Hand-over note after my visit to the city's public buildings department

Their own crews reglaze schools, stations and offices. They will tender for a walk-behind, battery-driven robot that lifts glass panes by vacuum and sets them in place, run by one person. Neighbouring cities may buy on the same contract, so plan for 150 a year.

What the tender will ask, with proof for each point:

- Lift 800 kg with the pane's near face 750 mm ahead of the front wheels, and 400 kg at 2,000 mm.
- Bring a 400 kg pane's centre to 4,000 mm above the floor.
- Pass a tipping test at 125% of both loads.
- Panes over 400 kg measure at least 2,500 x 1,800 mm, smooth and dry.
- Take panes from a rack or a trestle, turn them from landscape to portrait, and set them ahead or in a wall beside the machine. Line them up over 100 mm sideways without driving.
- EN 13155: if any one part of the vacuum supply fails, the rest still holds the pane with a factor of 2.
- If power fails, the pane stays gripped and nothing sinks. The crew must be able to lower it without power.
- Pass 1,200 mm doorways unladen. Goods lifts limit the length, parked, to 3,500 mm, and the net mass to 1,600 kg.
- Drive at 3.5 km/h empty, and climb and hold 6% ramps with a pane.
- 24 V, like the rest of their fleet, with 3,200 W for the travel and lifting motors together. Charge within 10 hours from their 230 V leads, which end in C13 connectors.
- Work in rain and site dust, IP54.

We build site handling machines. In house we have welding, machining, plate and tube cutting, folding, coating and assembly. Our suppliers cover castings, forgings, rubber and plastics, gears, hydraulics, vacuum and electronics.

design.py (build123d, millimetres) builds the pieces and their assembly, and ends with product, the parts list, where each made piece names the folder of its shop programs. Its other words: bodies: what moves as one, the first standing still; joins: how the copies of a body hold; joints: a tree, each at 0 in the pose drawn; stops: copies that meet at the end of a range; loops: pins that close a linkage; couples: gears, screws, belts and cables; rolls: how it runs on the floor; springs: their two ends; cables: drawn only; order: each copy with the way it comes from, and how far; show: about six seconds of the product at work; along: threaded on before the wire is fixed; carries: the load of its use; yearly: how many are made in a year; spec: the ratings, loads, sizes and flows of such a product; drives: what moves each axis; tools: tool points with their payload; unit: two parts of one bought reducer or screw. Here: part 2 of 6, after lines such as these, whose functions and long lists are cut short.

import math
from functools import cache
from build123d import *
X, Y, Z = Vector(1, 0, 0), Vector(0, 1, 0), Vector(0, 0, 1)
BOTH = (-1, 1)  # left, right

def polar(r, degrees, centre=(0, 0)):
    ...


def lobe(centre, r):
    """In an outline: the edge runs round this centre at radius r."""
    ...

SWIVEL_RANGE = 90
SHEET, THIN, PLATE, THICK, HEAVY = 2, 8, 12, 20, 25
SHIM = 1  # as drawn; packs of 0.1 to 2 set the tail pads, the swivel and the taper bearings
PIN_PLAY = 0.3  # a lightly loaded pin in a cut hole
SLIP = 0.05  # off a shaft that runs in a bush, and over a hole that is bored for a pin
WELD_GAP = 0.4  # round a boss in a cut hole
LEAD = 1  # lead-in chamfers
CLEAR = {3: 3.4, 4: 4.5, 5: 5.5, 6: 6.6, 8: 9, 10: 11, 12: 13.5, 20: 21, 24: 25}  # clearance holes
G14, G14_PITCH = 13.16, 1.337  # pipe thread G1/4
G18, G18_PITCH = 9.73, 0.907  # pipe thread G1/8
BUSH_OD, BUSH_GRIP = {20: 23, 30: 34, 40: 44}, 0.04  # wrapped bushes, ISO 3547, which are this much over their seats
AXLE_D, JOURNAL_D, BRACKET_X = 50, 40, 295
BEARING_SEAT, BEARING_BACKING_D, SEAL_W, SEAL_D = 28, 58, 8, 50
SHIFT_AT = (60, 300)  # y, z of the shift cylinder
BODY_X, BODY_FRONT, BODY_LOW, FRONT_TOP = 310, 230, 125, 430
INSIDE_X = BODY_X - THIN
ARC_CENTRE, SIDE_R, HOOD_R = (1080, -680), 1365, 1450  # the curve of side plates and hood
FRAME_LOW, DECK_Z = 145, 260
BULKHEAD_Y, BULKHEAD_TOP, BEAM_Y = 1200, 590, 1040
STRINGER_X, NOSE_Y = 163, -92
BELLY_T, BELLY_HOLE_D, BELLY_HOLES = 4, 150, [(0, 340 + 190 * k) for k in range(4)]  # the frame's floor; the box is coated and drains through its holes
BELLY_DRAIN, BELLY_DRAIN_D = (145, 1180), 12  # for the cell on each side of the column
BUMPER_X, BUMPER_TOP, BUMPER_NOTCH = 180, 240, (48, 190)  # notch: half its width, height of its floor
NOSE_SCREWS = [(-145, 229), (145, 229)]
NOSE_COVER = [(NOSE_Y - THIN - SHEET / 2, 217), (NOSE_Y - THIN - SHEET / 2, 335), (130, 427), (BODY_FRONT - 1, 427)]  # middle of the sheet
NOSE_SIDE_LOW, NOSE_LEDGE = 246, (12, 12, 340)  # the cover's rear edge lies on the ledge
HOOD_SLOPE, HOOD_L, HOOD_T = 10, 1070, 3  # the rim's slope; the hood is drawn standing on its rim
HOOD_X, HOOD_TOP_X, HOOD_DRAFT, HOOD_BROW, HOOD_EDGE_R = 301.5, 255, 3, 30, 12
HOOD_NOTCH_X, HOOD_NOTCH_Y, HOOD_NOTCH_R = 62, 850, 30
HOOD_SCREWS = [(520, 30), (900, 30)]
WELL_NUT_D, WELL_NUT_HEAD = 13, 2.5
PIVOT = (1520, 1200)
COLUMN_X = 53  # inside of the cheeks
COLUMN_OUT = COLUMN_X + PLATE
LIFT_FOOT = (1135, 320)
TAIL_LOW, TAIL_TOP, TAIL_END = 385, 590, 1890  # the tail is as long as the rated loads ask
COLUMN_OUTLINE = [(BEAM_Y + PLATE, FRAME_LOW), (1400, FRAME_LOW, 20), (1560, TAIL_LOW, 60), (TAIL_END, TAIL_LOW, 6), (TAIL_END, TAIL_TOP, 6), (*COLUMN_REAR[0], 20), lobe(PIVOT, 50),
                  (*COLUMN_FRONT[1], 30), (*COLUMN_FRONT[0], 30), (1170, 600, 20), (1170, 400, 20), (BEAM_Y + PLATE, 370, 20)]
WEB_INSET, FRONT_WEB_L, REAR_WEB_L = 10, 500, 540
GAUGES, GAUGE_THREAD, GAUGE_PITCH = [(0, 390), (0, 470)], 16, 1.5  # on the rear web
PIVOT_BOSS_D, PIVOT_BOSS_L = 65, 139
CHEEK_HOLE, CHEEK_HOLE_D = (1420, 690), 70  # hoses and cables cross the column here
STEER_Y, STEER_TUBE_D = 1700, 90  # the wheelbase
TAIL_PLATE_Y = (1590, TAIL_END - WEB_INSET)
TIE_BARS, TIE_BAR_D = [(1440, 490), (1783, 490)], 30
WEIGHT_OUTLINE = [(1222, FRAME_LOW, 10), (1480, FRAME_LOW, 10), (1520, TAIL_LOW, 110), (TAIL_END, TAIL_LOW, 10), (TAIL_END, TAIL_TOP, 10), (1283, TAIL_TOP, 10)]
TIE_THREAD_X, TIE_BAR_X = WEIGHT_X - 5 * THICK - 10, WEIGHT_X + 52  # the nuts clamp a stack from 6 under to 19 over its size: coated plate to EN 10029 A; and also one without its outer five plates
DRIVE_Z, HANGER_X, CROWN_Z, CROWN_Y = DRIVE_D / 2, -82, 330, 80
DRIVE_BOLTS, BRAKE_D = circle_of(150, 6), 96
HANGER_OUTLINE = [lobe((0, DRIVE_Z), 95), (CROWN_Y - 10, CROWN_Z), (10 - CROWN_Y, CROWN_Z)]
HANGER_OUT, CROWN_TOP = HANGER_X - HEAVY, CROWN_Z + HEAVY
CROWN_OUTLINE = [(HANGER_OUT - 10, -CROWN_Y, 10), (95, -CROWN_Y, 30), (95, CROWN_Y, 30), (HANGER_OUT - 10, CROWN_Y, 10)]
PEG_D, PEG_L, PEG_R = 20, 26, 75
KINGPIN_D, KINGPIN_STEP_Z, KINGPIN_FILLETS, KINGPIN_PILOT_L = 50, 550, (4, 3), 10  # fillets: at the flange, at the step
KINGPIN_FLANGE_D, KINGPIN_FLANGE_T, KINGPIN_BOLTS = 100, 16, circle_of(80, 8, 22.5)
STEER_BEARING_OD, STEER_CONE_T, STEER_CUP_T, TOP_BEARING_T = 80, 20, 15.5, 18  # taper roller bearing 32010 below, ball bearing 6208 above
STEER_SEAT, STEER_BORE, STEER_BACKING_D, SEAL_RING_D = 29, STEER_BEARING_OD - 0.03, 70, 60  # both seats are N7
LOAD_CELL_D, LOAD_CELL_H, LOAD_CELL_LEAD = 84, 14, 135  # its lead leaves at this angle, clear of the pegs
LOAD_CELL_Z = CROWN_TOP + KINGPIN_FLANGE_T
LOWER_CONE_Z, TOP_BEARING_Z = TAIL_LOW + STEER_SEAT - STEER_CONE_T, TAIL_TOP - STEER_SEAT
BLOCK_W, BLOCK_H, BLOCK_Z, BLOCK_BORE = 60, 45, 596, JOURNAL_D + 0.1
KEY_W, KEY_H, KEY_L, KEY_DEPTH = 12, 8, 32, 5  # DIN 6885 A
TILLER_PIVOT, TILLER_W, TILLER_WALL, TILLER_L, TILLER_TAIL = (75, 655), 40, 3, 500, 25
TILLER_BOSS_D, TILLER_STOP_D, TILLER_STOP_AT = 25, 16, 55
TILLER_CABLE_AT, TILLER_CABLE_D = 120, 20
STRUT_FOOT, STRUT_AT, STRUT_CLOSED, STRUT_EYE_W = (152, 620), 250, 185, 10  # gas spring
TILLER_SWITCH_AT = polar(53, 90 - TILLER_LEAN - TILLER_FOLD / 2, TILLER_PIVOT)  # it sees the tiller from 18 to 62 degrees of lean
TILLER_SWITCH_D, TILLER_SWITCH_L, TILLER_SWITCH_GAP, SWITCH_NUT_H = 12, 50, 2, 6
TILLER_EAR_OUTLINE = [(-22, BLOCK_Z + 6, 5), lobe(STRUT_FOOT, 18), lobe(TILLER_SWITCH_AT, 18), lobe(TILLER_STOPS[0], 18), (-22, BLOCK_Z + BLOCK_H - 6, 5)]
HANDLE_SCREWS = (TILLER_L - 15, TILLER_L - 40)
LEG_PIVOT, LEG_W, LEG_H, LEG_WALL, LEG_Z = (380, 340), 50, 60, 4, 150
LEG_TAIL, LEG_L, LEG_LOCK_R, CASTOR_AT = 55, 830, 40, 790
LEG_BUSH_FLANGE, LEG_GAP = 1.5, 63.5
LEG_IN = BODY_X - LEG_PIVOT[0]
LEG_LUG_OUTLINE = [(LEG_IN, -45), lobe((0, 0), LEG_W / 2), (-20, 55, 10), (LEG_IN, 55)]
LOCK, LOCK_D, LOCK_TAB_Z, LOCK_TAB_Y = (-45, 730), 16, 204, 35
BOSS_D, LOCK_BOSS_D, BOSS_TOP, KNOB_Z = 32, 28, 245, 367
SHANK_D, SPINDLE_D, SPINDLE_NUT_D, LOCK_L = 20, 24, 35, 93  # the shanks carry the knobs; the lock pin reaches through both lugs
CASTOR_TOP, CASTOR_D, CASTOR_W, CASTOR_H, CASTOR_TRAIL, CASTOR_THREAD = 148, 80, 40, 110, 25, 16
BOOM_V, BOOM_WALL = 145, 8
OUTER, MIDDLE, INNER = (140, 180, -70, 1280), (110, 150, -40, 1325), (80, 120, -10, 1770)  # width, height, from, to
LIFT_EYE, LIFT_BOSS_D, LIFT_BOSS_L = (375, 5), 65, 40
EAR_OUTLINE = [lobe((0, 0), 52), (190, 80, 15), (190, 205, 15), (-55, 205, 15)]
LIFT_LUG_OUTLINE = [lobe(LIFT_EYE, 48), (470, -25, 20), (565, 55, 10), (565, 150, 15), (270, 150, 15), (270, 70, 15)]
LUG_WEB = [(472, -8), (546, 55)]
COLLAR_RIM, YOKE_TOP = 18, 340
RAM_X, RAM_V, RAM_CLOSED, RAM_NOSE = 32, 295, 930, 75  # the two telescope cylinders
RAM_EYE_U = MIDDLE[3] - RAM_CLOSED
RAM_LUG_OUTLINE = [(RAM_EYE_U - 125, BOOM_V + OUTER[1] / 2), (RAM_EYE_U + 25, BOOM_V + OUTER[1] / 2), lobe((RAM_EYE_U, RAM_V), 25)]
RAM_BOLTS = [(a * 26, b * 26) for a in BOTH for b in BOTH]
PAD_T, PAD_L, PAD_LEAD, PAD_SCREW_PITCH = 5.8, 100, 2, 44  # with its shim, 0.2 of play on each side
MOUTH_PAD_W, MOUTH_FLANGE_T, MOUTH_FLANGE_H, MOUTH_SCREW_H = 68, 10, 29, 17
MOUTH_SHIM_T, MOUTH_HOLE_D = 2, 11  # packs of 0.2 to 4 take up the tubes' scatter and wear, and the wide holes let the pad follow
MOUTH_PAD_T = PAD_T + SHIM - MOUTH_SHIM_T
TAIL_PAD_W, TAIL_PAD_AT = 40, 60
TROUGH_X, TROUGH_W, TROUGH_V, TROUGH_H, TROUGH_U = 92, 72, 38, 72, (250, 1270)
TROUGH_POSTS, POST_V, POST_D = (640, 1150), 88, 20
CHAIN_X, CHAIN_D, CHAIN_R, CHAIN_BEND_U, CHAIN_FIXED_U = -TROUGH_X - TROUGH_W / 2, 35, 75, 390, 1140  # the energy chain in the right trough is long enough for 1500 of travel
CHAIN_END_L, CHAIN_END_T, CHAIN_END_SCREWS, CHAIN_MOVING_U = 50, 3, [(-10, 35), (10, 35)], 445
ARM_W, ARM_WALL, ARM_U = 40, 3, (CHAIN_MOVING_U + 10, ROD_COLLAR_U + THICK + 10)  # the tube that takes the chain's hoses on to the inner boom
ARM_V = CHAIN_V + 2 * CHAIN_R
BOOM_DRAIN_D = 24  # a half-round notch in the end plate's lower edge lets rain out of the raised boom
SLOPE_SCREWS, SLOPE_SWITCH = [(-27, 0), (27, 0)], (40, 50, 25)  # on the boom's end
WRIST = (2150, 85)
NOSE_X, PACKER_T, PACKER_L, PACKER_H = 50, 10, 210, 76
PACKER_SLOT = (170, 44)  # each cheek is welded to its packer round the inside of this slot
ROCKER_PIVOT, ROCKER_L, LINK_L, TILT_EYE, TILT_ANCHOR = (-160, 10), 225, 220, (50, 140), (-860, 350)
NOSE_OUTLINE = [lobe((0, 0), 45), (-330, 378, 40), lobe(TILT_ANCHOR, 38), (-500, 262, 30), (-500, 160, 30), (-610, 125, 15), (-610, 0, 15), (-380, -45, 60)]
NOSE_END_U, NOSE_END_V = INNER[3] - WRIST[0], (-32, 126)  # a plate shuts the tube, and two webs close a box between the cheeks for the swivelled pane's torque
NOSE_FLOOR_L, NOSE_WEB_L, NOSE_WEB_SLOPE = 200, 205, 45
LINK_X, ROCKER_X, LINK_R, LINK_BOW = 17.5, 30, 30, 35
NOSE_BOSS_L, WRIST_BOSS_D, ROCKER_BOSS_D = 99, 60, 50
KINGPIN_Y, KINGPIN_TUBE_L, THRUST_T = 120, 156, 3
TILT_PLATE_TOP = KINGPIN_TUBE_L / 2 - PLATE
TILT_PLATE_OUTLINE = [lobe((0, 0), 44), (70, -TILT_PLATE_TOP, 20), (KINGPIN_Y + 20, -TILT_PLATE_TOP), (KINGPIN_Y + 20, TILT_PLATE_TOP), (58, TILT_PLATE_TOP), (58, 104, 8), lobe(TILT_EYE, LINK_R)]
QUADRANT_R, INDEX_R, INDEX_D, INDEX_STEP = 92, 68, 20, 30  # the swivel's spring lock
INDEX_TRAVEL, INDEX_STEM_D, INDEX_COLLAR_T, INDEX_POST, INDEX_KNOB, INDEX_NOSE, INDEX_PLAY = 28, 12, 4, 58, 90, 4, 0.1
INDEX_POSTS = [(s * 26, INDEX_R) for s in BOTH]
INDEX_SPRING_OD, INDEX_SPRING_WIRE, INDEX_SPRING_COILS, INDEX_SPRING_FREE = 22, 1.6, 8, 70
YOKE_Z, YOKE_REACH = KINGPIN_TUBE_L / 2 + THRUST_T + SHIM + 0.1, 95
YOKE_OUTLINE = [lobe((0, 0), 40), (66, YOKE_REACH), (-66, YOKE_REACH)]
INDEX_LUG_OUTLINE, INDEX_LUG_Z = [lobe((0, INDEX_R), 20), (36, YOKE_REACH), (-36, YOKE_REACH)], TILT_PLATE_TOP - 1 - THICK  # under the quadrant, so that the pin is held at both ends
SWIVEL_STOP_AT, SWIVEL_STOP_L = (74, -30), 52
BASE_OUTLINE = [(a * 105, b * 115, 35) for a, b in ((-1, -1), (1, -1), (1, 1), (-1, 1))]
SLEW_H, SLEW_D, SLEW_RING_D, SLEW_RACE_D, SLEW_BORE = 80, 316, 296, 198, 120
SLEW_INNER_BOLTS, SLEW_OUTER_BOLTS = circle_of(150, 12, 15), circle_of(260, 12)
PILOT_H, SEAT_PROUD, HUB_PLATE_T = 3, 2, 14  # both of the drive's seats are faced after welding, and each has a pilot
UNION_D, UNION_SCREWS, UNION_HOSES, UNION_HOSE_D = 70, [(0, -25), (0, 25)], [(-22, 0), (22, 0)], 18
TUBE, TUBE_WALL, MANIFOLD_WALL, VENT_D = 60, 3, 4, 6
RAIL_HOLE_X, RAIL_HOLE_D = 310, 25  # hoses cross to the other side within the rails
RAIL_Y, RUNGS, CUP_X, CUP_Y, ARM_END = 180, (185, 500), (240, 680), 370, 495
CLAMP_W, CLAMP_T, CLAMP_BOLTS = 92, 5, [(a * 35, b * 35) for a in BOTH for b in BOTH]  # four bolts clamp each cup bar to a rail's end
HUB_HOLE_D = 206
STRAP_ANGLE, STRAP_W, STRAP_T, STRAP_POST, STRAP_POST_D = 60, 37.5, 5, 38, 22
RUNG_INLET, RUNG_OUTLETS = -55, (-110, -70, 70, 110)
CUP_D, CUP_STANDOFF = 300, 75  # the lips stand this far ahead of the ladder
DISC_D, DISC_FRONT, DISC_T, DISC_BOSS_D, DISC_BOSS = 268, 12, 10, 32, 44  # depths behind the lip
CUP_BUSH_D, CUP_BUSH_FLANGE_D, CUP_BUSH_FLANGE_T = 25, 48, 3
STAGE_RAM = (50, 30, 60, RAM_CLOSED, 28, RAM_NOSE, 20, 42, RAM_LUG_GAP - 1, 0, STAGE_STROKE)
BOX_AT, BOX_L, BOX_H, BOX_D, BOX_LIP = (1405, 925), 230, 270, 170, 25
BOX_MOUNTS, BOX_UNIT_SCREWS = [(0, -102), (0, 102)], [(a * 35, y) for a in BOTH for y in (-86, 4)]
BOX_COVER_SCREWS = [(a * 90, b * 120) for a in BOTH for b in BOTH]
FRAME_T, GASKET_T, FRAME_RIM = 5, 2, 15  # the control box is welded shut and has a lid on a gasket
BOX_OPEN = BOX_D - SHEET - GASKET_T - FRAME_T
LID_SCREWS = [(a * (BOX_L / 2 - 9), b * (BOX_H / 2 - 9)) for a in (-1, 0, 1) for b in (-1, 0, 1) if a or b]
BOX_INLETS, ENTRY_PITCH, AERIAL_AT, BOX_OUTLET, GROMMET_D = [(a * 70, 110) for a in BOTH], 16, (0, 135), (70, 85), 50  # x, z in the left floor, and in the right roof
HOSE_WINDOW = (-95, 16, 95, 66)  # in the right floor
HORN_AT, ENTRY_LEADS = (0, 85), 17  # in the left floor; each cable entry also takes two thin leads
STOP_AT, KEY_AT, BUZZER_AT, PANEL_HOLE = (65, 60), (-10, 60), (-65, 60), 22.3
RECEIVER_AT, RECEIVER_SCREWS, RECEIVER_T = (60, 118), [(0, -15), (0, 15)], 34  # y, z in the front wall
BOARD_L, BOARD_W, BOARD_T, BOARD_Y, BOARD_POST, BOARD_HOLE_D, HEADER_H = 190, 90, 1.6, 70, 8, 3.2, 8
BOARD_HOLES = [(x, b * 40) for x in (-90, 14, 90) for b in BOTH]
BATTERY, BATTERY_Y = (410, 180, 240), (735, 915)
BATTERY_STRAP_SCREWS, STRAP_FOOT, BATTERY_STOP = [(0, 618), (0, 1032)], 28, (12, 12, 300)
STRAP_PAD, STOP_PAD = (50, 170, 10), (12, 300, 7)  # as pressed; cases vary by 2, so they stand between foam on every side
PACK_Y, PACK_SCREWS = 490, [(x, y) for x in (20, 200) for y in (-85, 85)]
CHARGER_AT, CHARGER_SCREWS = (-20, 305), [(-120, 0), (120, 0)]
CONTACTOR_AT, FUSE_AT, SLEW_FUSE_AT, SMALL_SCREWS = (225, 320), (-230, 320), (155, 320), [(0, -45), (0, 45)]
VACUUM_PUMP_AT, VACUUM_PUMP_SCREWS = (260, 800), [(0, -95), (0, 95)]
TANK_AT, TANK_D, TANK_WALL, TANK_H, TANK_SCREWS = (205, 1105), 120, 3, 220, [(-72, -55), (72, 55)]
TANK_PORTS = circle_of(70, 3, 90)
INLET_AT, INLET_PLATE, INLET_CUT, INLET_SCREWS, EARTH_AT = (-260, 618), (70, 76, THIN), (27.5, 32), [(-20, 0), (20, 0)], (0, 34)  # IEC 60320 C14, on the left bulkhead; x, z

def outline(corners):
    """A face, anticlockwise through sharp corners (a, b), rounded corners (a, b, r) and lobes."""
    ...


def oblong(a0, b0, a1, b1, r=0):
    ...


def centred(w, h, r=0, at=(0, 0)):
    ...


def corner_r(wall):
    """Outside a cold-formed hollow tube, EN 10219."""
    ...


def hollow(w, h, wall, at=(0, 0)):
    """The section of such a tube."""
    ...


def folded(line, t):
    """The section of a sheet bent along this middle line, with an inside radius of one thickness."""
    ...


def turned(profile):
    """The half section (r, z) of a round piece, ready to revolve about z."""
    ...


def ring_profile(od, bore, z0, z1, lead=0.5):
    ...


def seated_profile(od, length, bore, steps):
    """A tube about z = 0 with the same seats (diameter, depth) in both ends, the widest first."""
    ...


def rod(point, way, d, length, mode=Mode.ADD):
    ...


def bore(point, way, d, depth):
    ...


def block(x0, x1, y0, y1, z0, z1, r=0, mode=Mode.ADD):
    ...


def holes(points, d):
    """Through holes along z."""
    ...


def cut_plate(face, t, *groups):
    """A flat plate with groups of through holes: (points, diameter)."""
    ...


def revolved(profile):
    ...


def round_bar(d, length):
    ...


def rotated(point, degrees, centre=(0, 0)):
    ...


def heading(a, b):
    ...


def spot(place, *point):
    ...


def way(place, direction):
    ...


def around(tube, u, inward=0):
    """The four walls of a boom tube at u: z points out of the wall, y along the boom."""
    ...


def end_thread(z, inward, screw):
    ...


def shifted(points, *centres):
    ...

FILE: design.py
def mirrored(point):
    return [(-point[0], point[1]), point]


DECK_M10 = shifted(PACK_SCREWS, (0, PACK_Y))
DECK_M8 = BATTERY_STRAP_SCREWS + shifted(TANK_SCREWS, *mirrored(TANK_AT))
DECK_M6 = shifted(CHARGER_SCREWS, CHARGER_AT) + shifted(SMALL_SCREWS, CONTACTOR_AT, FUSE_AT, SLEW_FUSE_AT) + shifted(VACUUM_PUMP_SCREWS, *mirrored(VACUUM_PUMP_AT))


def make_deck():
    x, y, front = COLUMN_OUT + WELD_GAP / 2, BEAM_Y + PLATE - WELD_GAP, BODY_FRONT + THIN
    face = outline([(-INSIDE_X, front), (INSIDE_X, front), (INSIDE_X, BULKHEAD_Y), (x, BULKHEAD_Y), (x, y), (-x, y), (-x, BULKHEAD_Y), (-INSIDE_X, BULKHEAD_Y)])
    return cut_plate(face, PLATE, (DECK_M10, 10), (DECK_M8, 8), (DECK_M6, 6))


def make_bulkhead():
    return cut_plate(oblong(COLUMN_OUT, FRAME_LOW, INSIDE_X, BULKHEAD_TOP), THIN)


def make_belly_plate():
    """It closes the frame to a box and ties the column's foot to the stringers; its edges cover half of each plate, for the fillet welds."""
    x, notch_x = STRINGER_X + PLATE / 2, COLUMN_X + PLATE / 2
    front, notch_y, rear = BODY_FRONT + THIN / 2, BEAM_Y + PLATE / 2, BULKHEAD_Y + THIN / 2
    face = outline([(-x, front), (x, front), (x, rear), (notch_x, rear), (notch_x, notch_y, BELLY_T), (-notch_x, notch_y, BELLY_T), (-notch_x, rear), (-x, rear)])
    return cut_plate(face, BELLY_T, (BELLY_HOLES, BELLY_HOLE_D), (mirrored(BELLY_DRAIN), BELLY_DRAIN_D))


def make_battery_stop():
    w, h, length = BATTERY_STOP
    return cut_plate(centred(w, h), length)


def make_nose_ledge():
    w, h, length = NOSE_LEDGE
    return cut_plate(centred(w, h), length)


def make_inlet_plate():
    (w, h, t), low = INLET_PLATE, BULKHEAD_TOP - INLET_AT[1]
    with BuildPart() as plate:
        block(-w / 2, w / 2, low, low + h, 0, t)
        extrude(centred(*INLET_CUT, 2), t, dir=Z, mode=Mode.SUBTRACT)
        holes(INLET_SCREWS, 3)
        holes([EARTH_AT], 5)
    return plate.part


def make_column_cheek():
    with BuildPart() as cheek:
        extrude(outline(COLUMN_OUTLINE), PLATE, dir=Z)
        holes([PIVOT], PIVOT_BOSS_D + WELD_GAP)
        holes([LIFT_FOOT], 40)
        holes([CHEEK_HOLE], CHEEK_HOLE_D)
        holes(TIE_BARS, TIE_BAR_D + PIN_PLAY)
        holes(shifted(BOX_MOUNTS, BOX_AT), 8)
        holes(shifted(BOX_UNIT_SCREWS, BOX_AT), 6)
    return cheek.part


def make_front_web():
    return cut_plate(oblong(-COLUMN_X, 0, COLUMN_X, FRONT_WEB_L), THIN)


def make_rear_web():
    return cut_plate(oblong(-COLUMN_X, 0, COLUMN_X, REAR_WEB_L), THIN, (GAUGES, GAUGE_THREAD))


def make_tail_plate():
    return cut_plate(oblong(-COLUMN_X, TAIL_PLATE_Y[0], COLUMN_X, TAIL_PLATE_Y[1]), THIN, ([(0, STEER_Y)], STEER_TUBE_D + WELD_GAP))


def make_tail_end():
    return cut_plate(oblong(-COLUMN_X, TAIL_LOW + WEB_INSET + THIN, COLUMN_X, TAIL_TOP - WEB_INSET - THIN), THIN)


PIVOT_BOSS_PROFILE = seated_profile(PIVOT_BOSS_D, PIVOT_BOSS_L, 42, [(BUSH_OD[40], 40)])
STEER_TUBE_PROFILE = seated_profile(STEER_TUBE_D, TAIL_TOP - TAIL_LOW, STEER_BACKING_D, [(STEER_BORE, STEER_SEAT)])
TIE_BAR_END = [(TIE_BAR_D / 2, TIE_BAR_X - 2.5), (TIE_BAR_D / 2 - 2.5, TIE_BAR_X), (0, TIE_BAR_X)]
TIE_BAR_PROFILE = [(r, -z) for r, z in TIE_BAR_END[::-1]] + TIE_BAR_END


def make_pivot_boss():
    return revolved(PIVOT_BOSS_PROFILE)


def make_steering_tube():
    return revolved(STEER_TUBE_PROFILE)


def make_steering_peg():
    return round_bar(PEG_D, PEG_L)


def make_counterweight():
    return cut_plate(outline(WEIGHT_OUTLINE), THICK, (TIE_BARS, TIE_BAR_D + 1))


def make_tie_bar():
    return revolved(TIE_BAR_PROFILE)


# ================================================================ Covers

def hood_form(wall, below, beyond):
    """The hood's outside, or with its wall the room in it; it runs on below the rim and beyond the open rear."""
    centre = rotated((ARC_CENTRE[0] - BODY_FRONT, ARC_CENTRE[1] - FRONT_TOP - 1), -HOOD_SLOPE)
    r, x, bevel = HOOD_R - wall, HOOD_TOP_X - wall * math.tan(math.radians(22.5)), HOOD_R - SIDE_R
    high, draft, brow = HOOD_R + centre[1] + 10, math.tan(math.radians(HOOD_DRAFT)), math.tan(math.radians(HOOD_BROW))
    front = wall / math.cos(math.radians(HOOD_BROW))
    with BuildPart() as form:
        crown = outline([(-x - bevel, r / 2), (x + bevel, r / 2), (x + bevel, r - bevel), (x, r), (-x, r), (-x - bevel, r - bevel)])
        revolve(Pos(0, *centre) * crown, Axis((0, *centre), X), 180)
        loft([Pos(0, 0, z) * oblong(wall + z * draft - HOOD_X, front + z * brow, HOOD_X - wall - z * draft, HOOD_L + beyond) for z in (-below, high)], ruled=True, mode=Mode.INTERSECT)
        creases = [e for e in form.edges() if e.center().Z > 0.01 - below and e.center().Y < HOOD_L + beyond - 0.01]
        fillet(creases, HOOD_EDGE_R - wall)
    return form.part


def make_hood():
    with BuildPart() as hood:
        add(hood_form(0, 0, 0))
        add(hood_form(HOOD_T, 1, 1), mode=Mode.SUBTRACT)
        block(-HOOD_NOTCH_X, HOOD_NOTCH_X, HOOD_NOTCH_Y, HOOD_L + 50, 0, HOOD_R, HOOD_NOTCH_R, Mode.SUBTRACT)  # the lift cylinder swings here
        for p in HOOD_SCREWS:
            bore((-BODY_X, *p), X, WELL_NUT_D, 2 * BODY_X)
    return hood.part


def bent(line, t, half):
    """In a part: a sheet bent along a line in y, z, from -half to half in x."""
    extrude(Plane.YZ.offset(-half) * folded(line, t), 2 * half, dir=X)


def make_nose_cover():
    with BuildPart() as cover:
        bent(NOSE_COVER, SHEET, BUMPER_X)
        for x, z in NOSE_SCREWS:
            bore((x, NOSE_Y - THIN, z), -Y, CLEAR[6], SHEET)
    return cover.part


def make_nose_side():
    under = [(y, z - SHEET / 2) for y, z in NOSE_COVER]
    front, slope, y = NOSE_Y - THIN, math.radians(heading(*NOSE_COVER[1:3])), SHIFT_AT[0]
    face = outline([(front, NOSE_SIDE_LOW), (y - 18, NOSE_SIDE_LOW), (y - 18, SHIFT_AT[1] + 22, 12), (y + 18, SHIFT_AT[1] + 22, 12), (y + 18, NOSE_SIDE_LOW), (under[3][0], NOSE_SIDE_LOW), under[3],
                    (under[2][0] + SHEET / 2 * math.tan(slope / 2), under[2][1], SHEET), (front, NOSE_COVER[1][1] - SHEET / 2 * math.tan(math.pi / 4 - slope / 2), SHEET)])
    return cut_plate(face, SHEET)


BOX_BASE_X = BOX_L / 2 - SHEET - 0.5
BOX_BASE = [(s * y, z) for s in BOTH for y, z in [(BOX_H / 2 - BOX_LIP, BOX_D - 1.5 * SHEET), ((BOX_H - SHEET) / 2, BOX_D - 1.5 * SHEET), ((BOX_H - SHEET) / 2, SHEET / 2)][::-s]]
BOX_COVER = [(s * (BOX_L - SHEET) / 2, z) for s in BOTH for z in (0.5, BOX_D - SHEET / 2)[::-s]]
CONTROL_BASE = [(s * (BOX_H - SHEET) / 2, z) for s in BOTH for z in (BOX_OPEN, SHEET / 2)[::-s]]
CLINCH_HOLE, STANDOFF_HOLE = 6.4, 4.2


def box_back():
    """In a part: the holes that both boxes share."""
    for points, d in ((BOX_MOUNTS, CLEAR[8]), (BOX_UNIT_SCREWS, CLEAR[6])):
        for p in points:
            bore((*p, 0), Z, d, SHEET)


def box_wall(s, points, d):
    for x, z in points:
        bore((x, s * BOX_H / 2, z), Y * -s, d, SHEET)


def make_control_box():
    with BuildPart() as box:
        bent(CONTROL_BASE, SHEET, BOX_L / 2 - SHEET)
        box_back()
        box_wall(1, [STOP_AT, KEY_AT, BUZZER_AT], PANEL_HOLE)
        box_wall(-1, [AERIAL_AT, HORN_AT], PANEL_HOLE)
        box_wall(-1, BOX_INLETS, GROMMET_D)
        for p in shifted(BOARD_HOLES, (0, BOARD_Y)):
            bore((*p, 0), Z, STANDOFF_HOLE, SHEET)
    return box.part


def box_side(*groups):
    return cut_plate(outline([(-BOX_H / 2, 0, 2 * SHEET), (BOX_H / 2, 0, 2 * SHEET), (BOX_H / 2, BOX_OPEN), (-BOX_H / 2, BOX_OPEN)]), SHEET, *groups)


def make_box_front():
    return box_side((shifted(RECEIVER_SCREWS, RECEIVER_AT), CLEAR[5]))


def make_box_rear():
    return box_side()


def box_rim(t, d):
    with BuildPart() as rim:
        extrude(centred(BOX_L, BOX_H), t, dir=Z)
        extrude(centred(BOX_L - 2 * FRAME_RIM, BOX_H - 2 * FRAME_RIM, 5), t, dir=Z, mode=Mode.SUBTRACT)
        holes(LID_SCREWS, d)
    return rim.part


def make_box_frame():
    return box_rim(FRAME_T, 5)


def make_box_lid():
    return cut_plate(centred(BOX_L, BOX_H, SHEET), SHEET, (LID_SCREWS, CLEAR[5]))


def make_valve_box():
    with BuildPart() as box:
        bent(BOX_BASE, SHEET, BOX_BASE_X)
        with Locations(*[(s * BOX_BASE_X, 0, BOX_D) for s in BOTH]):  # the lips clear the cover's bends
            Box(2 * SHEET, BOX_H, 8 * SHEET, mode=Mode.SUBTRACT)
        box_back()
        for p in BOX_COVER_SCREWS:
            bore((*p, BOX_D - SHEET), -Z, CLINCH_HOLE, SHEET)
        box_wall(1, [BOX_OUTLET], GROMMET_D)
        extrude(Plane.XZ.offset(BOX_H / 2) * oblong(*HOSE_WINDOW, 10), SHEET, dir=Y, mode=Mode.SUBTRACT)
    return box.part


def make_box_cover():
    with BuildPart() as cover:
        bent(BOX_COVER, SHEET, BOX_H / 2)
        holes([(y, x) for x, y in BOX_COVER_SCREWS], CLEAR[5])
    return cover.part


def make_relay_board():
    return cut_plate(centred(BOARD_L, BOARD_W), BOARD_T, (BOARD_HOLES, BOARD_HOLE_D))


STRAP_Y, STRAP_TOP = [y + s * ((BATTERY[1] + SHEET) / 2 + STRAP_PAD[2]) for s, y in zip(BOTH, BATTERY_Y)], BATTERY[2] + STRAP_PAD[2] + SHEET / 2
BATTERY_STRAP = [(STRAP_Y[0] - STRAP_FOOT, SHEET / 2), (STRAP_Y[0], SHEET / 2), (STRAP_Y[0], STRAP_TOP), (STRAP_Y[1], STRAP_TOP), (STRAP_Y[1], SHEET / 2), (STRAP_Y[1] + STRAP_FOOT, SHEET / 2)]
BATTERY_STRAP_W = 60


def make_battery_strap():
    with BuildPart() as strap:
        bent(BATTERY_STRAP, SHEET, BATTERY_STRAP_W / 2)
        holes(BATTERY_STRAP_SCREWS, CLEAR[8])
    return strap.part


def make_strap_pad():
    return cut_plate(centred(*STRAP_PAD[:2]), STRAP_PAD[2])


def make_stop_pad():
    return cut_plate(centred(*STOP_PAD[:2]), STOP_PAD[2])


def make_tank_shell():
    with BuildPart() as shell:
        rod((0, 0, 0), Z, TANK_D, TANK_H)
        holes([(0, 0)], TANK_D - 2 * TANK_WALL)
    return shell.part


def make_tank_foot():
    return cut_plate(centred(TANK_D + 50, TANK_D + 20, 12), THIN, (TANK_SCREWS, CLEAR[8]))


def make_tank_lid():
    with BuildPart() as lid:
        rod((0, 0, 0), Z, TANK_D + 10, THIN)
        holes(TANK_PORTS, G14)
    return lid.part


# ================================================================ Fork and tiller

KINGPIN_TOP = BLOCK_Z + BLOCK_H
KINGPIN_FOOT, KINGPIN_R, KINGPIN_NECK_R = CROWN_TOP - KINGPIN_PILOT_L, (KINGPIN_D - SLIP) / 2, (JOURNAL_D - SLIP) / 2
KINGPIN_PROFILE = [(0, KINGPIN_FOOT), (KINGPIN_NECK_R - LEAD, KINGPIN_FOOT), (KINGPIN_NECK_R, KINGPIN_FOOT + LEAD), (KINGPIN_NECK_R, CROWN_TOP), (KINGPIN_FLANGE_D / 2 - 0.5, CROWN_TOP), (KINGPIN_FLANGE_D / 2, CROWN_TOP + 0.5),
                   (KINGPIN_FLANGE_D / 2, LOAD_CELL_Z - 0.5), (KINGPIN_FLANGE_D / 2 - 0.5, LOAD_CELL_Z), (KINGPIN_R, LOAD_CELL_Z, KINGPIN_FILLETS[0]), (KINGPIN_R, KINGPIN_STEP_Z - LEAD), (KINGPIN_R - LEAD, KINGPIN_STEP_Z),
                   (KINGPIN_NECK_R, KINGPIN_STEP_Z, KINGPIN_FILLETS[1]), (KINGPIN_NECK_R, KINGPIN_TOP - LEAD), (KINGPIN_NECK_R - LEAD, KINGPIN_TOP), (0, KINGPIN_TOP)]
SEAL_RING_PROFILE = ring_profile(SEAL_RING_D, KINGPIN_D + 0.1, 0, LOWER_CONE_Z - LOAD_CELL_Z - LOAD_CELL_H)
STEER_SPACER_PROFILE = ring_profile(SEAL_D, JOURNAL_D + 0.1, 0, BLOCK_Z - TOP_BEARING_Z - TOP_BEARING_T - SHIM)
TILLER_BOSS_PROFILE = ring_profile(TILLER_BOSS_D, 16, 0.5 - BLOCK_W / 2, BLOCK_W / 2 - 0.5)
KEY_Z = BLOCK_Z + BLOCK_H / 2
KEYWAY_TO = JOURNAL_D / 2 + 3.3
STRUT_POST_L = (BLOCK_W - TILLER_W) / 2 + THIN


def make_fork_crown():
    return cut_plate(outline(CROWN_OUTLINE), HEAVY, ([(0, 0)], JOURNAL_D), (KINGPIN_BOLTS, CLEAR[10]))


def make_fork_hanger():
    return cut_plate(outline(HANGER_OUTLINE), HEAVY, ([(0, DRIVE_Z)], BRAKE_D + 4), (shifted(DRIVE_BOLTS, (0, DRIVE_Z)), CLEAR[10]))


def key_shape(mode):
    with BuildSketch(Plane.YZ.offset(JOURNAL_D / 2 - KEY_DEPTH), mode=Mode.PRIVATE) as slot:
        with Locations((0, KEY_Z)):
            SlotOverall(KEY_L, KEY_W, rotation=90)
    extrude(slot.sketch, KEY_H, dir=X, mode=mode)


def make_steering_kingpin():
    with BuildPart() as pin:
        revolve(turned(KINGPIN_PROFILE), Axis.Z)
        for p in KINGPIN_BOLTS:
            bore((*p, CROWN_TOP), Z, 10, KINGPIN_FLANGE_T)
        end_thread(KINGPIN_TOP, -Z, 10)
        key_shape(Mode.SUBTRACT)
    return pin.part


def make_seal_ring():
    return revolved(SEAL_RING_PROFILE)


def make_steering_spacer():
    return revolved(STEER_SPACER_PROFILE)


def make_tiller_block():
    with BuildPart() as hub:
        extrude(centred(BLOCK_W, BLOCK_W), BLOCK_H, dir=Z)
        holes([(0, 0)], BLOCK_BORE)
        block(0, KEYWAY_TO, -KEY_W / 2, KEY_W / 2, 0, BLOCK_H, mode=Mode.SUBTRACT)
    return hub.part


def make_tiller_ear():
    return cut_plate(outline(TILLER_EAR_OUTLINE), THIN, ([TILLER_PIVOT], 16 + PIN_PLAY), ([STRUT_FOOT], 6), ([TILLER_SWITCH_AT], TILLER_SWITCH_D + 0.5))


def make_tiller_stop():
    return round_bar(TILLER_STOP_D, BLOCK_W)


def make_tiller_tube():
    with BuildPart() as tube:
        extrude(Pos(0, 0, -TILLER_TAIL) * hollow(TILLER_W, TILLER_W, TILLER_WALL), TILLER_L + TILLER_TAIL, dir=Z)
        bore((-TILLER_W / 2, 0, 0), X, TILLER_BOSS_D, TILLER_W)
        bore((-TILLER_W / 2, 0, TILLER_CABLE_AT), X, TILLER_CABLE_D, TILLER_WALL)
        for z in HANDLE_SCREWS:
            bore((0, TILLER_W / 2, z), -Y, CLEAR[6], TILLER_WALL)
    return tube.part


def make_tiller_boss():
    return revolved(TILLER_BOSS_PROFILE)


def post(d, length, hole):
    with BuildPart() as piece:
        rod((0, 0, 0), Z, d, length)
        holes([(0, 0)], hole)
    return piece.part


def make_strut_post():
    return post(POST_D, STRUT_POST_L, 6)


# ================================================================ Support legs

LOCK_BOSS_Z = LOCK_TAB_Z + PLATE
LOCK_TIP = BOSS_TOP - LOCK_L
LOCK_PIN_PROFILE = [(0, LOCK_TIP), (LOCK_D / 2 - 2, LOCK_TIP), (LOCK_D / 2 - 0.1, LOCK_TIP + 5), (LOCK_D / 2 - 0.1, BOSS_TOP), (SHANK_D / 2, BOSS_TOP), (SHANK_D / 2, KNOB_Z), (0, KNOB_Z)]
SPINDLE_THREAD = (CASTOR_TOP, BOSS_TOP + 45)


def make_leg():
    with BuildPart() as leg:
        extrude(Plane.ZX.offset(-LEG_TAIL) * hollow(LEG_H, LEG_W, LEG_WALL, (LEG_Z + LEG_H / 2, 0)), LEG_L + LEG_TAIL, dir=Y)
        for y, d in ((-LEG_LOCK_R, LOCK_D + 0.5), (0, BOSS_D), (CASTOR_AT, CLEAR[SPINDLE_D])):
            bore((0, y, LEG_Z), Z, d, LEG_H)
    return leg.part


WELD_CHAMFER = 2.5  # its seams are dressed flush
LEG_BOSS_PROFILE = [(BUSH_OD[20] / 2 + 0.5, 0), (BOSS_D / 2 - WELD_CHAMFER, 0), (BOSS_D / 2, WELD_CHAMFER), (BOSS_D / 2, LEG_H - WELD_CHAMFER), (BOSS_D / 2 - WELD_CHAMFER, LEG_H),
                    (BUSH_OD[20] / 2 + 0.5, LEG_H), (BUSH_OD[20] / 2, LEG_H - 0.5), (BUSH_OD[20] / 2, 0.5)]


def make_leg_boss():
    return revolved(LEG_BOSS_PROFILE)


def make_leg_rib():
    """It backs the side plate where the leg's lugs are."""
    return cut_plate(oblong(STRINGER_X + PLATE, FRAME_LOW, INSIDE_X, DECK_Z), THIN)


def make_leg_lug():
    return cut_plate(outline(LEG_LUG_OUTLINE), PLATE, ([(0, 0)], 20 + PIN_PLAY), ([(-LEG_LOCK_R, 0)], LOCK_D + 0.5))


def make_leg_stop():
    return cut_plate(oblong(LEG_IN, LEG_W / 2, -LEG_W / 2, LEG_W / 2 + THICK), LEG_GAP)


def make_leg_tab():
    face = outline([(-LEG_W / 2 - LOCK[0], -LOCK_TAB_Y), (-LEG_W / 2 - LOCK[0], LOCK_TAB_Y), lobe((0, 0), 19)])
    return cut_plate(face, THIN, ([(0, 0)], LOCK_D + 0.5))


def make_lock_tab():
    return cut_plate(outline([(LEG_IN - LOCK[0], -LOCK_TAB_Y), (19, -LOCK_TAB_Y, 10), (19, LOCK_TAB_Y, 10), (LEG_IN - LOCK[0], LOCK_TAB_Y)]), PLATE, ([(0, 0)], LOCK_D + 0.5))


def make_lock_boss():
    return post(LOCK_BOSS_D, BOSS_TOP - LOCK_BOSS_Z, LOCK_D + 0.5)


def make_lock_pin():
    with BuildPart() as pin:
        revolve(turned(LOCK_PIN_PROFILE), Axis.Z)
        end_thread(KNOB_Z, -Z, 10)
    return pin.part


def make_spindle_nut():
    return post(SPINDLE_NUT_D, BOSS_TOP - LEG_Z - LEG_H, SPINDLE_D)


SPINDLE_PROFILE = [(0, CASTOR_TOP), (SPINDLE_D / 2 - 1.5, CASTOR_TOP), (SPINDLE_D / 2, CASTOR_TOP + 1.5), (SPINDLE_D / 2, SPINDLE_THREAD[1]), (SHANK_D / 2, SPINDLE_THREAD[1] + 2), (SHANK_D / 2, KNOB_Z), (0, KNOB_Z)]


def make_castor_spindle():
    with BuildPart() as spindle:
        revolve(turned(SPINDLE_PROFILE), Axis.Z)
        end_thread(CASTOR_TOP, Z, CASTOR_THREAD)
        end_thread(KNOB_Z, -Z, 10)
    return spindle.part


# ================================================================ Boom

def boom_tube(tube, tail_pads):
    w, h, u0, u1 = tube
    with BuildPart() as section:
        extrude(Plane.ZX.offset(u0) * hollow(h, w, BOOM_WALL, (BOOM_V, 0)), u1 - u0, dir=Y)
        for wall in around(tube, u0 + TAIL_PAD_AT) if tail_pads else []:
            for s in BOTH:
                bore(spot(wall, 0, s * PAD_SCREW_PITCH / 2, 0), way(wall, -Z), 6, BOOM_WALL)
    return section.part


def make_outer_boom():
    return boom_tube(OUTER, False)


def make_middle_boom():
    return boom_tube(MIDDLE, True)


def make_inner_boom():
    return boom_tube(INNER, True)


def make_boom_end():
    w, h = OUTER[0] - BOOM_WALL, OUTER[1] - BOOM_WALL
    return cut_plate(centred(w, h, corner_r(BOOM_WALL) - BOOM_WALL / 2, (0, BOOM_V)), THIN, (shifted(SLOPE_SCREWS, (0, BOOM_V)), 5), ([(0, BOOM_V - h / 2)], BOOM_DRAIN_D))


def make_boom_ear():
    return cut_plate(outline(EAR_OUTLINE), PLATE, ([(0, 0)], 40 + SLIP))


def make_lift_lug():
    return cut_plate(outline(LIFT_LUG_OUTLINE), PLATE, ([LIFT_EYE], 40 + SLIP))


LIFT_BOSS_PROFILE = ring_profile(LIFT_BOSS_D, 40 + SLIP, 0, LIFT_BOSS_L)


def make_lift_boss():
    return revolved(LIFT_BOSS_PROFILE)


def make_lug_web():
    return cut_plate(oblong(-OUTER[0] / 2, 0, OUTER[0] / 2, round(math.dist(*LUG_WEB)) - 10), THIN)


def make_ram_lug():
    return cut_plate(outline(RAM_LUG_OUTLINE), THIN, ([(RAM_EYE_U, RAM_V)], 20 + PIN_PLAY))


def collar_window(tube, t):
    """In a part: the tube's mouth, and the threads for its four pads."""
    extrude(centred(tube[0] - 2 * BOOM_WALL + 5, tube[1] - 2 * BOOM_WALL + 5, corner_r(BOOM_WALL) - BOOM_WALL, (0, BOOM_V)), t, dir=Z, mode=Mode.SUBTRACT)
    screws = [spot(wall, s * PAD_SCREW_PITCH / 2, 0, MOUTH_SCREW_H) for wall in around(tube, 0, BOOM_WALL) for s in BOTH]
    holes([(p.X, p.Z) for p in screws], 6)


def make_outer_collar():
    with BuildPart() as collar:
        extrude(centred(OUTER[0] + 2 * COLLAR_RIM, OUTER[1] + 2 * COLLAR_RIM, 20, (0, BOOM_V)), PLATE, dir=Z)
        collar_window(OUTER, PLATE)
    return collar.part

def make_middle_collar():
    with BuildPart() as collar:
        extrude(oblong(-MIDDLE[0] / 2 - COLLAR_RIM, BOOM_V - MIDDLE[1] / 2 - COLLAR_RIM, MIDDLE[0] / 2 + COLLAR_RIM, YOKE_TOP, 15), THICK, dir=Z)
        collar_window(MIDDLE, THICK)
        holes([(-RAM_X, RAM_V)], CLEAR[20])
        holes([(RAM_X, RAM_V)], STAGE_RAM[1] + 4)
        holes(shifted(RAM_BOLTS, (RAM_X, RAM_V)), CLEAR[10])
    return collar.part


def make_rod_collar():
    x, low, ear = INNER[0] / 2 + THICK, BOOM_V - INNER[1] / 2 - THICK, ARM_W / 2 + 16
    with BuildPart() as collar:
        extrude(outline([(-x, low, 25), (x, low, 25), lobe((RAM_X, RAM_V), x - RAM_X), (-x, ARM_V + ear, 25), (CHAIN_X - ear, ARM_V + ear, 20), (CHAIN_X - ear, ARM_V - ear, 20), (-x, ARM_V - ear, 20)]), THICK, dir=Z)
        extrude(centred(INNER[0] + WELD_GAP, INNER[1] + WELD_GAP, corner_r(BOOM_WALL), (0, BOOM_V)), THICK, dir=Z, mode=Mode.SUBTRACT)
        extrude(centred(ARM_W + WELD_GAP, ARM_W + WELD_GAP, corner_r(ARM_WALL), (CHAIN_X, ARM_V)), THICK, dir=Z, mode=Mode.SUBTRACT)
        holes([(RAM_X, RAM_V)], CLEAR[20])
    return collar.part


ARM_SCREWS = [(x, CHAIN_MOVING_U + y, ARM_W / 2) for x, y in CHAIN_END_SCREWS]


def make_chain_arm():
    with BuildPart() as arm:
        extrude(Plane.ZX.offset(ARM_U[0]) * hollow(ARM_W, ARM_W, ARM_WALL), ARM_U[1] - ARM_U[0], dir=Y)
        for p in ARM_SCREWS:
            bore(p, -Z, 5, ARM_WALL)
    return arm.part


def make_mouth_pad():
    with BuildPart() as pad:
        section = outline([(-PAD_L, PAD_LEAD - MOUTH_PAD_T), (PAD_LEAD - PAD_L, -MOUTH_PAD_T), (MOUTH_FLANGE_T, -MOUTH_PAD_T), (MOUTH_FLANGE_T, MOUTH_FLANGE_H), (0, MOUTH_FLANGE_H), (0, 0), (-PAD_L, 0)])
        extrude(Plane.YZ.offset(-MOUTH_PAD_W / 2) * section, MOUTH_PAD_W, dir=X)
        for s in BOTH:
            bore((s * PAD_SCREW_PITCH / 2, 0, MOUTH_SCREW_H + MOUTH_SHIM_T), Y, MOUTH_HOLE_D, MOUTH_FLANGE_T)
    return pad.part


MOUTH_SHIM = [(MOUTH_SHIM_T - PAD_L, -MOUTH_SHIM_T / 2), (MOUTH_SHIM_T / 2, -MOUTH_SHIM_T / 2), (MOUTH_SHIM_T / 2, MOUTH_FLANGE_H - MOUTH_SHIM_T)]


def make_mouth_shim():
    with BuildPart() as shim:
        bent(MOUTH_SHIM, MOUTH_SHIM_T, MOUTH_PAD_W / 2)
        for s in BOTH:
            bore((s * PAD_SCREW_PITCH / 2, 0, MOUTH_SCREW_H), Y, MOUTH_HOLE_D, MOUTH_SHIM_T)
    return shim.part


def make_tail_shim():
    return cut_plate(centred(TAIL_PAD_W, PAD_L), SHIM, ([(0, s * PAD_SCREW_PITCH / 2) for s in BOTH], CLEAR[6]))


PAD_SINK = 1.5  # screw heads below the sliding face


def make_tail_pad():
    screws = [(0, s * PAD_SCREW_PITCH / 2) for s in BOTH]
    with BuildPart() as pad:
        extrude(centred(TAIL_PAD_W, PAD_L), PAD_T, dir=Z)
        with Locations(*[(*p, PAD_T) for p in screws]):
            CounterSinkHole(CLEAR[6] / 2, 1.12 * 6 + PAD_SINK, counter_sink_angle=90)
    return pad.part


TROUGH_HALF = (TROUGH_U[1] - TROUGH_U[0]) / 2
TROUGH = [(s * (TROUGH_W - SHEET) / 2, z) for s in BOTH for z in (TROUGH_H, SHEET / 2)[::-s]]
TROUGH_HOLES = [u - sum(TROUGH_U) / 2 for u in TROUGH_POSTS]


def make_trough():
    with BuildPart() as trough:
        bent(TROUGH, SHEET, TROUGH_HALF)
        for x in TROUGH_HOLES:  # the key reaches each screw through the hole opposite
            bore((x, -TROUGH_W / 2, POST_V - TROUGH_V), Y, CLEAR[8], TROUGH_W)
        holes([(CHAIN_FIXED_U + y - sum(TROUGH_U) / 2, x) for x, y in CHAIN_END_SCREWS], CLEAR[5])  # they drain the left one
    return trough.part


def make_trough_post():
    return post(POST_D, TROUGH_X - OUTER[0] / 2, 8)


# ================================================================ Nose, tilt linkage and swivel

WRIST_BOSS_PROFILE = ring_profile(WRIST_BOSS_D, BUSH_OD[40], -NOSE_BOSS_L / 2, NOSE_BOSS_L / 2, LEAD)
ROCKER_BOSS_PROFILE = ring_profile(ROCKER_BOSS_D, BUSH_OD[30], -NOSE_BOSS_L / 2, NOSE_BOSS_L / 2, LEAD)
KINGPIN_TUBE_PROFILE = seated_profile(2 * ROCKER_X, KINGPIN_TUBE_L, 42, [(BUSH_OD[40], 40)])
LINK_SPACER_PROFILE = ring_profile(40, 30 + PIN_PLAY, 0.5 - LINK_X, LINK_X - 0.5)
INDEX_HOLES = [polar(INDEX_R, 90 + a) for a in range(-SWIVEL_RANGE, SWIVEL_RANGE + 1, INDEX_STEP)]
PACKER_U = INNER[3] - 10 - PACKER_L / 2


def make_nose_packer():
    return cut_plate(centred(PACKER_L, PACKER_H, 5, (PACKER_U, BOOM_V)), PACKER_T)


def make_nose_cheek():
    with BuildPart() as cheek:
        extrude(outline(NOSE_OUTLINE), PLATE, dir=Z)
        holes([(0, 0)], 40)
        holes([ROCKER_PIVOT, TILT_ANCHOR], 30)
        extrude(centred(*PACKER_SLOT, 15, (PACKER_U - WRIST[0], BOOM_V - WRIST[1])), PLATE, dir=Z, mode=Mode.SUBTRACT)
    return cheek.part


def make_nose_end():
    return cut_plate(oblong(-NOSE_X, NOSE_END_V[0], NOSE_X, NOSE_END_V[1]), PLATE)


def make_nose_floor():
    return cut_plate(oblong(-NOSE_X, 0, NOSE_X, NOSE_FLOOR_L), THIN)


def make_nose_web():
    return cut_plate(oblong(-NOSE_X, 0, NOSE_X, NOSE_WEB_L), THIN)


def make_rocker():
    return cut_plate(outline([lobe((0, 0), 38), lobe((ROCKER_L, 0), LINK_R)]), PLATE, ([(0, 0)], ROCKER_BOSS_D + WELD_GAP), ([(ROCKER_L, 0)], 30 + SLIP))


def make_rocker_boss():
    return revolved(ROCKER_BOSS_PROFILE)


def make_tilt_link():
    with BuildPart() as link:
        with BuildSketch():
            SlotArc(Edge.make_three_point_arc((0, 0), (LINK_L / 2, LINK_BOW), (LINK_L, 0)), 2 * LINK_R)
        extrude(amount=PLATE, dir=Z)
        holes([(0, 0), (LINK_L, 0)], BUSH_OD[30])
    return link.part


def make_link_spacer():
    return revolved(LINK_SPACER_PROFILE)


def make_tilt_plate():
    return cut_plate(outline(TILT_PLATE_OUTLINE), PLATE, ([(0, 0)], WRIST_BOSS_D + WELD_GAP), ([TILT_EYE], 30 + SLIP))


def make_wrist_boss():
    return revolved(WRIST_BOSS_PROFILE)


def make_kingpin_tube():
    return revolved(KINGPIN_TUBE_PROFILE)


def make_quadrant():
    back, ear, waist = -ROCKER_X - 14, -24, NOSE_X - 3  # cut back to pass between the nose cheeks
    with BuildPart() as quadrant:
        rod((0, 0, 0), Z, 2 * QUADRANT_R, PLATE)
        extrude(outline([(-QUADRANT_R, ear), (-waist, ear), (-waist, back, 10), (waist, back, 10), (waist, ear), (QUADRANT_R, ear), (QUADRANT_R, QUADRANT_R), (-QUADRANT_R, QUADRANT_R)]), PLATE, dir=Z, mode=Mode.INTERSECT)
        holes([(0, 0)], 2 * ROCKER_X + WELD_GAP)
        holes(INDEX_HOLES, INDEX_D)
    return quadrant.part


def make_yoke_plate():
    return cut_plate(outline(YOKE_OUTLINE), THICK, ([(0, 0)], 40 + SLIP), ([(0, INDEX_R)], INDEX_D), (INDEX_POSTS, 12))


def make_index_lug():
    return cut_plate(outline(INDEX_LUG_OUTLINE), THICK, ([(0, INDEX_R)], INDEX_D))


def make_swivel_stop():
    return round_bar(PEG_D, SWIVEL_STOP_L)


def make_index_post():
    return post(STRAP_POST_D, INDEX_POST, CLEAR[12])


INDEX_TIP, INDEX_STOP = TILT_PLATE_TOP + PLATE + 2 - INDEX_TRAVEL - YOKE_Z - THICK, INDEX_POST - INDEX_TRAVEL  # from the top of the yoke
INDEX_PIN_PROFILE = [(0, INDEX_TIP), (INDEX_D / 2 - INDEX_NOSE / 2, INDEX_TIP), ((INDEX_D - INDEX_PLAY) / 2, INDEX_TIP + INDEX_NOSE), ((INDEX_D - INDEX_PLAY) / 2, 0), (INDEX_SPRING_OD / 2 + 1, 0), (INDEX_SPRING_OD / 2 + 1, INDEX_COLLAR_T),
                     (INDEX_STEM_D / 2 + 2.5, INDEX_COLLAR_T), (INDEX_STEM_D / 2 + 2.5, INDEX_STOP), (INDEX_STEM_D / 2, INDEX_STOP), (INDEX_STEM_D / 2, INDEX_KNOB), (0, INDEX_KNOB)]
INDEX_SPRING_FITTED = INDEX_POST - INDEX_COLLAR_T


def make_index_pin():
    with BuildPart() as pin:
        revolve(turned(INDEX_PIN_PROFILE), Axis.Z)
        end_thread(INDEX_KNOB, -Z, 6)
    return pin.part


def make_index_bridge():
    return cut_plate(outline([lobe(p, 14) for p in INDEX_POSTS]), STRAP_T, (INDEX_POSTS, CLEAR[12]), ([(0, INDEX_R)], INDEX_STEM_D + 1))


def make_index_spring():
    return post(INDEX_SPRING_OD, INDEX_SPRING_FITTED, INDEX_SPRING_OD - 2 * INDEX_SPRING_WIRE)


def make_slew_base():
    with BuildPart() as base:
        extrude(outline(BASE_OUTLINE), THICK, dir=Z)
        rod((0, 0, THICK), Z, SLEW_BORE - SLIP, PILOT_H)
        for points, d in ((SLEW_INNER_BOLTS, 12), (UNION_SCREWS, CLEAR[6]), (UNION_HOSES, UNION_HOSE_D)):
            holes(points, d)
    return base.part


# ================================================================ Ladder and cups

RAIL_HALF, RUNG_HALF = CUP_X[1] - TUBE / 2 - THIN, RAIL_Y - TUBE / 2
RUNG_PORTS = [(-1, RUNG_INLET)] + [(1, y) for y in RUNG_OUTLETS]


def ladder_tube(y0, y1, wall=TUBE_WALL):
    """In a part: square tube along y."""
    extrude(Plane.ZX.offset(y0) * hollow(TUBE, TUBE, wall), y1 - y0, dir=Y)


def make_rail():
    with BuildPart() as rail:
        ladder_tube(-RAIL_HALF, RAIL_HALF)
        for s in BOTH:
            bore((-TUBE / 2, s * RAIL_HOLE_X, 0), X, RAIL_HOLE_D, TUBE_WALL)
    return rail.part


def make_rung():
    with BuildPart() as rung:
        ladder_tube(-RUNG_HALF, RUNG_HALF)
        bore((0, 0, -TUBE / 2), Z, VENT_D, TUBE_WALL)
    return rung.part


def make_manifold_rung():
    """Welded shut by the rails, it is the manifold of one vacuum circuit."""
    with BuildPart() as rung:
        ladder_tube(-RUNG_HALF, RUNG_HALF, MANIFOLD_WALL)
        for s, y in RUNG_PORTS:
            bore((s * TUBE / 2, y, 0), X * -s, G18, MANIFOLD_WALL)
    return rung.part


def make_cup_stub():
    with BuildPart() as stub:
        ladder_tube(RAIL_Y + TUBE / 2, ARM_END)
        holes([(0, CUP_Y)], CUP_BUSH_D)
    return stub.part


def make_rail_flange():
    return cut_plate(centred(CLAMP_W, CLAMP_W, 6), THIN, (CLAMP_BOLTS, 8))


def make_clamp_plate():
    return cut_plate(centred(CLAMP_W, CLAMP_W, 6), CLAMP_T, (CLAMP_BOLTS, CLEAR[8]))


def make_cup_bar():
    with BuildPart() as bar:
        ladder_tube(-ARM_END, ARM_END)
        holes([(0, s * CUP_Y) for s in BOTH], CUP_BUSH_D)
    return bar.part


def make_hub_plate():
    return cut_plate(centred(2 * RUNGS[0] - TUBE, 2 * RUNG_HALF - WELD_GAP), HUB_PLATE_T, ([(0, 0)], HUB_HOLE_D), (SLEW_OUTER_BOLTS, CLEAR[12]))


STRAP_BOLTS = SLEW_OUTER_BOLTS[::6]


def make_union_strap():
    return cut_plate(outline([lobe(p, STRAP_W / 2) for p in STRAP_BOLTS]), STRAP_T, (STRAP_BOLTS, CLEAR[12]))


def make_strap_post():
    return post(STRAP_POST_D, STRAP_POST, CLEAR[12])


DISC_BACK, STEM_THREAD_L = DISC_FRONT + DISC_T, 18
BUSH_FRONT, STEM_SHOULDER = CUP_STANDOFF - CUP_BUSH_FLANGE_T, CUP_STANDOFF + TUBE
DISC_PROFILE = [(0, DISC_FRONT), (DISC_D / 2, DISC_FRONT), (DISC_D / 2, DISC_BACK), (DISC_BOSS_D / 2, DISC_BACK), (DISC_BOSS_D / 2, DISC_BOSS - LEAD), (DISC_BOSS_D / 2 - LEAD, DISC_BOSS), (0, DISC_BOSS)]
DISC_THREAD = (21, 29)  # depth of thread and of its hole
LIP_T = 2.5
PAD_PROFILE = [(0, 6), (52, 6), (56, 7), (122, 7), (128, 5), (CUP_D / 2 - 3, 0), (CUP_D / 2, 0), (CUP_D / 2, LIP_T), (DISC_D / 2 + 6, 11), (DISC_D / 2 + 5, DISC_BACK), (DISC_D / 2, DISC_BACK), (DISC_D / 2, DISC_FRONT), (0, DISC_FRONT)]
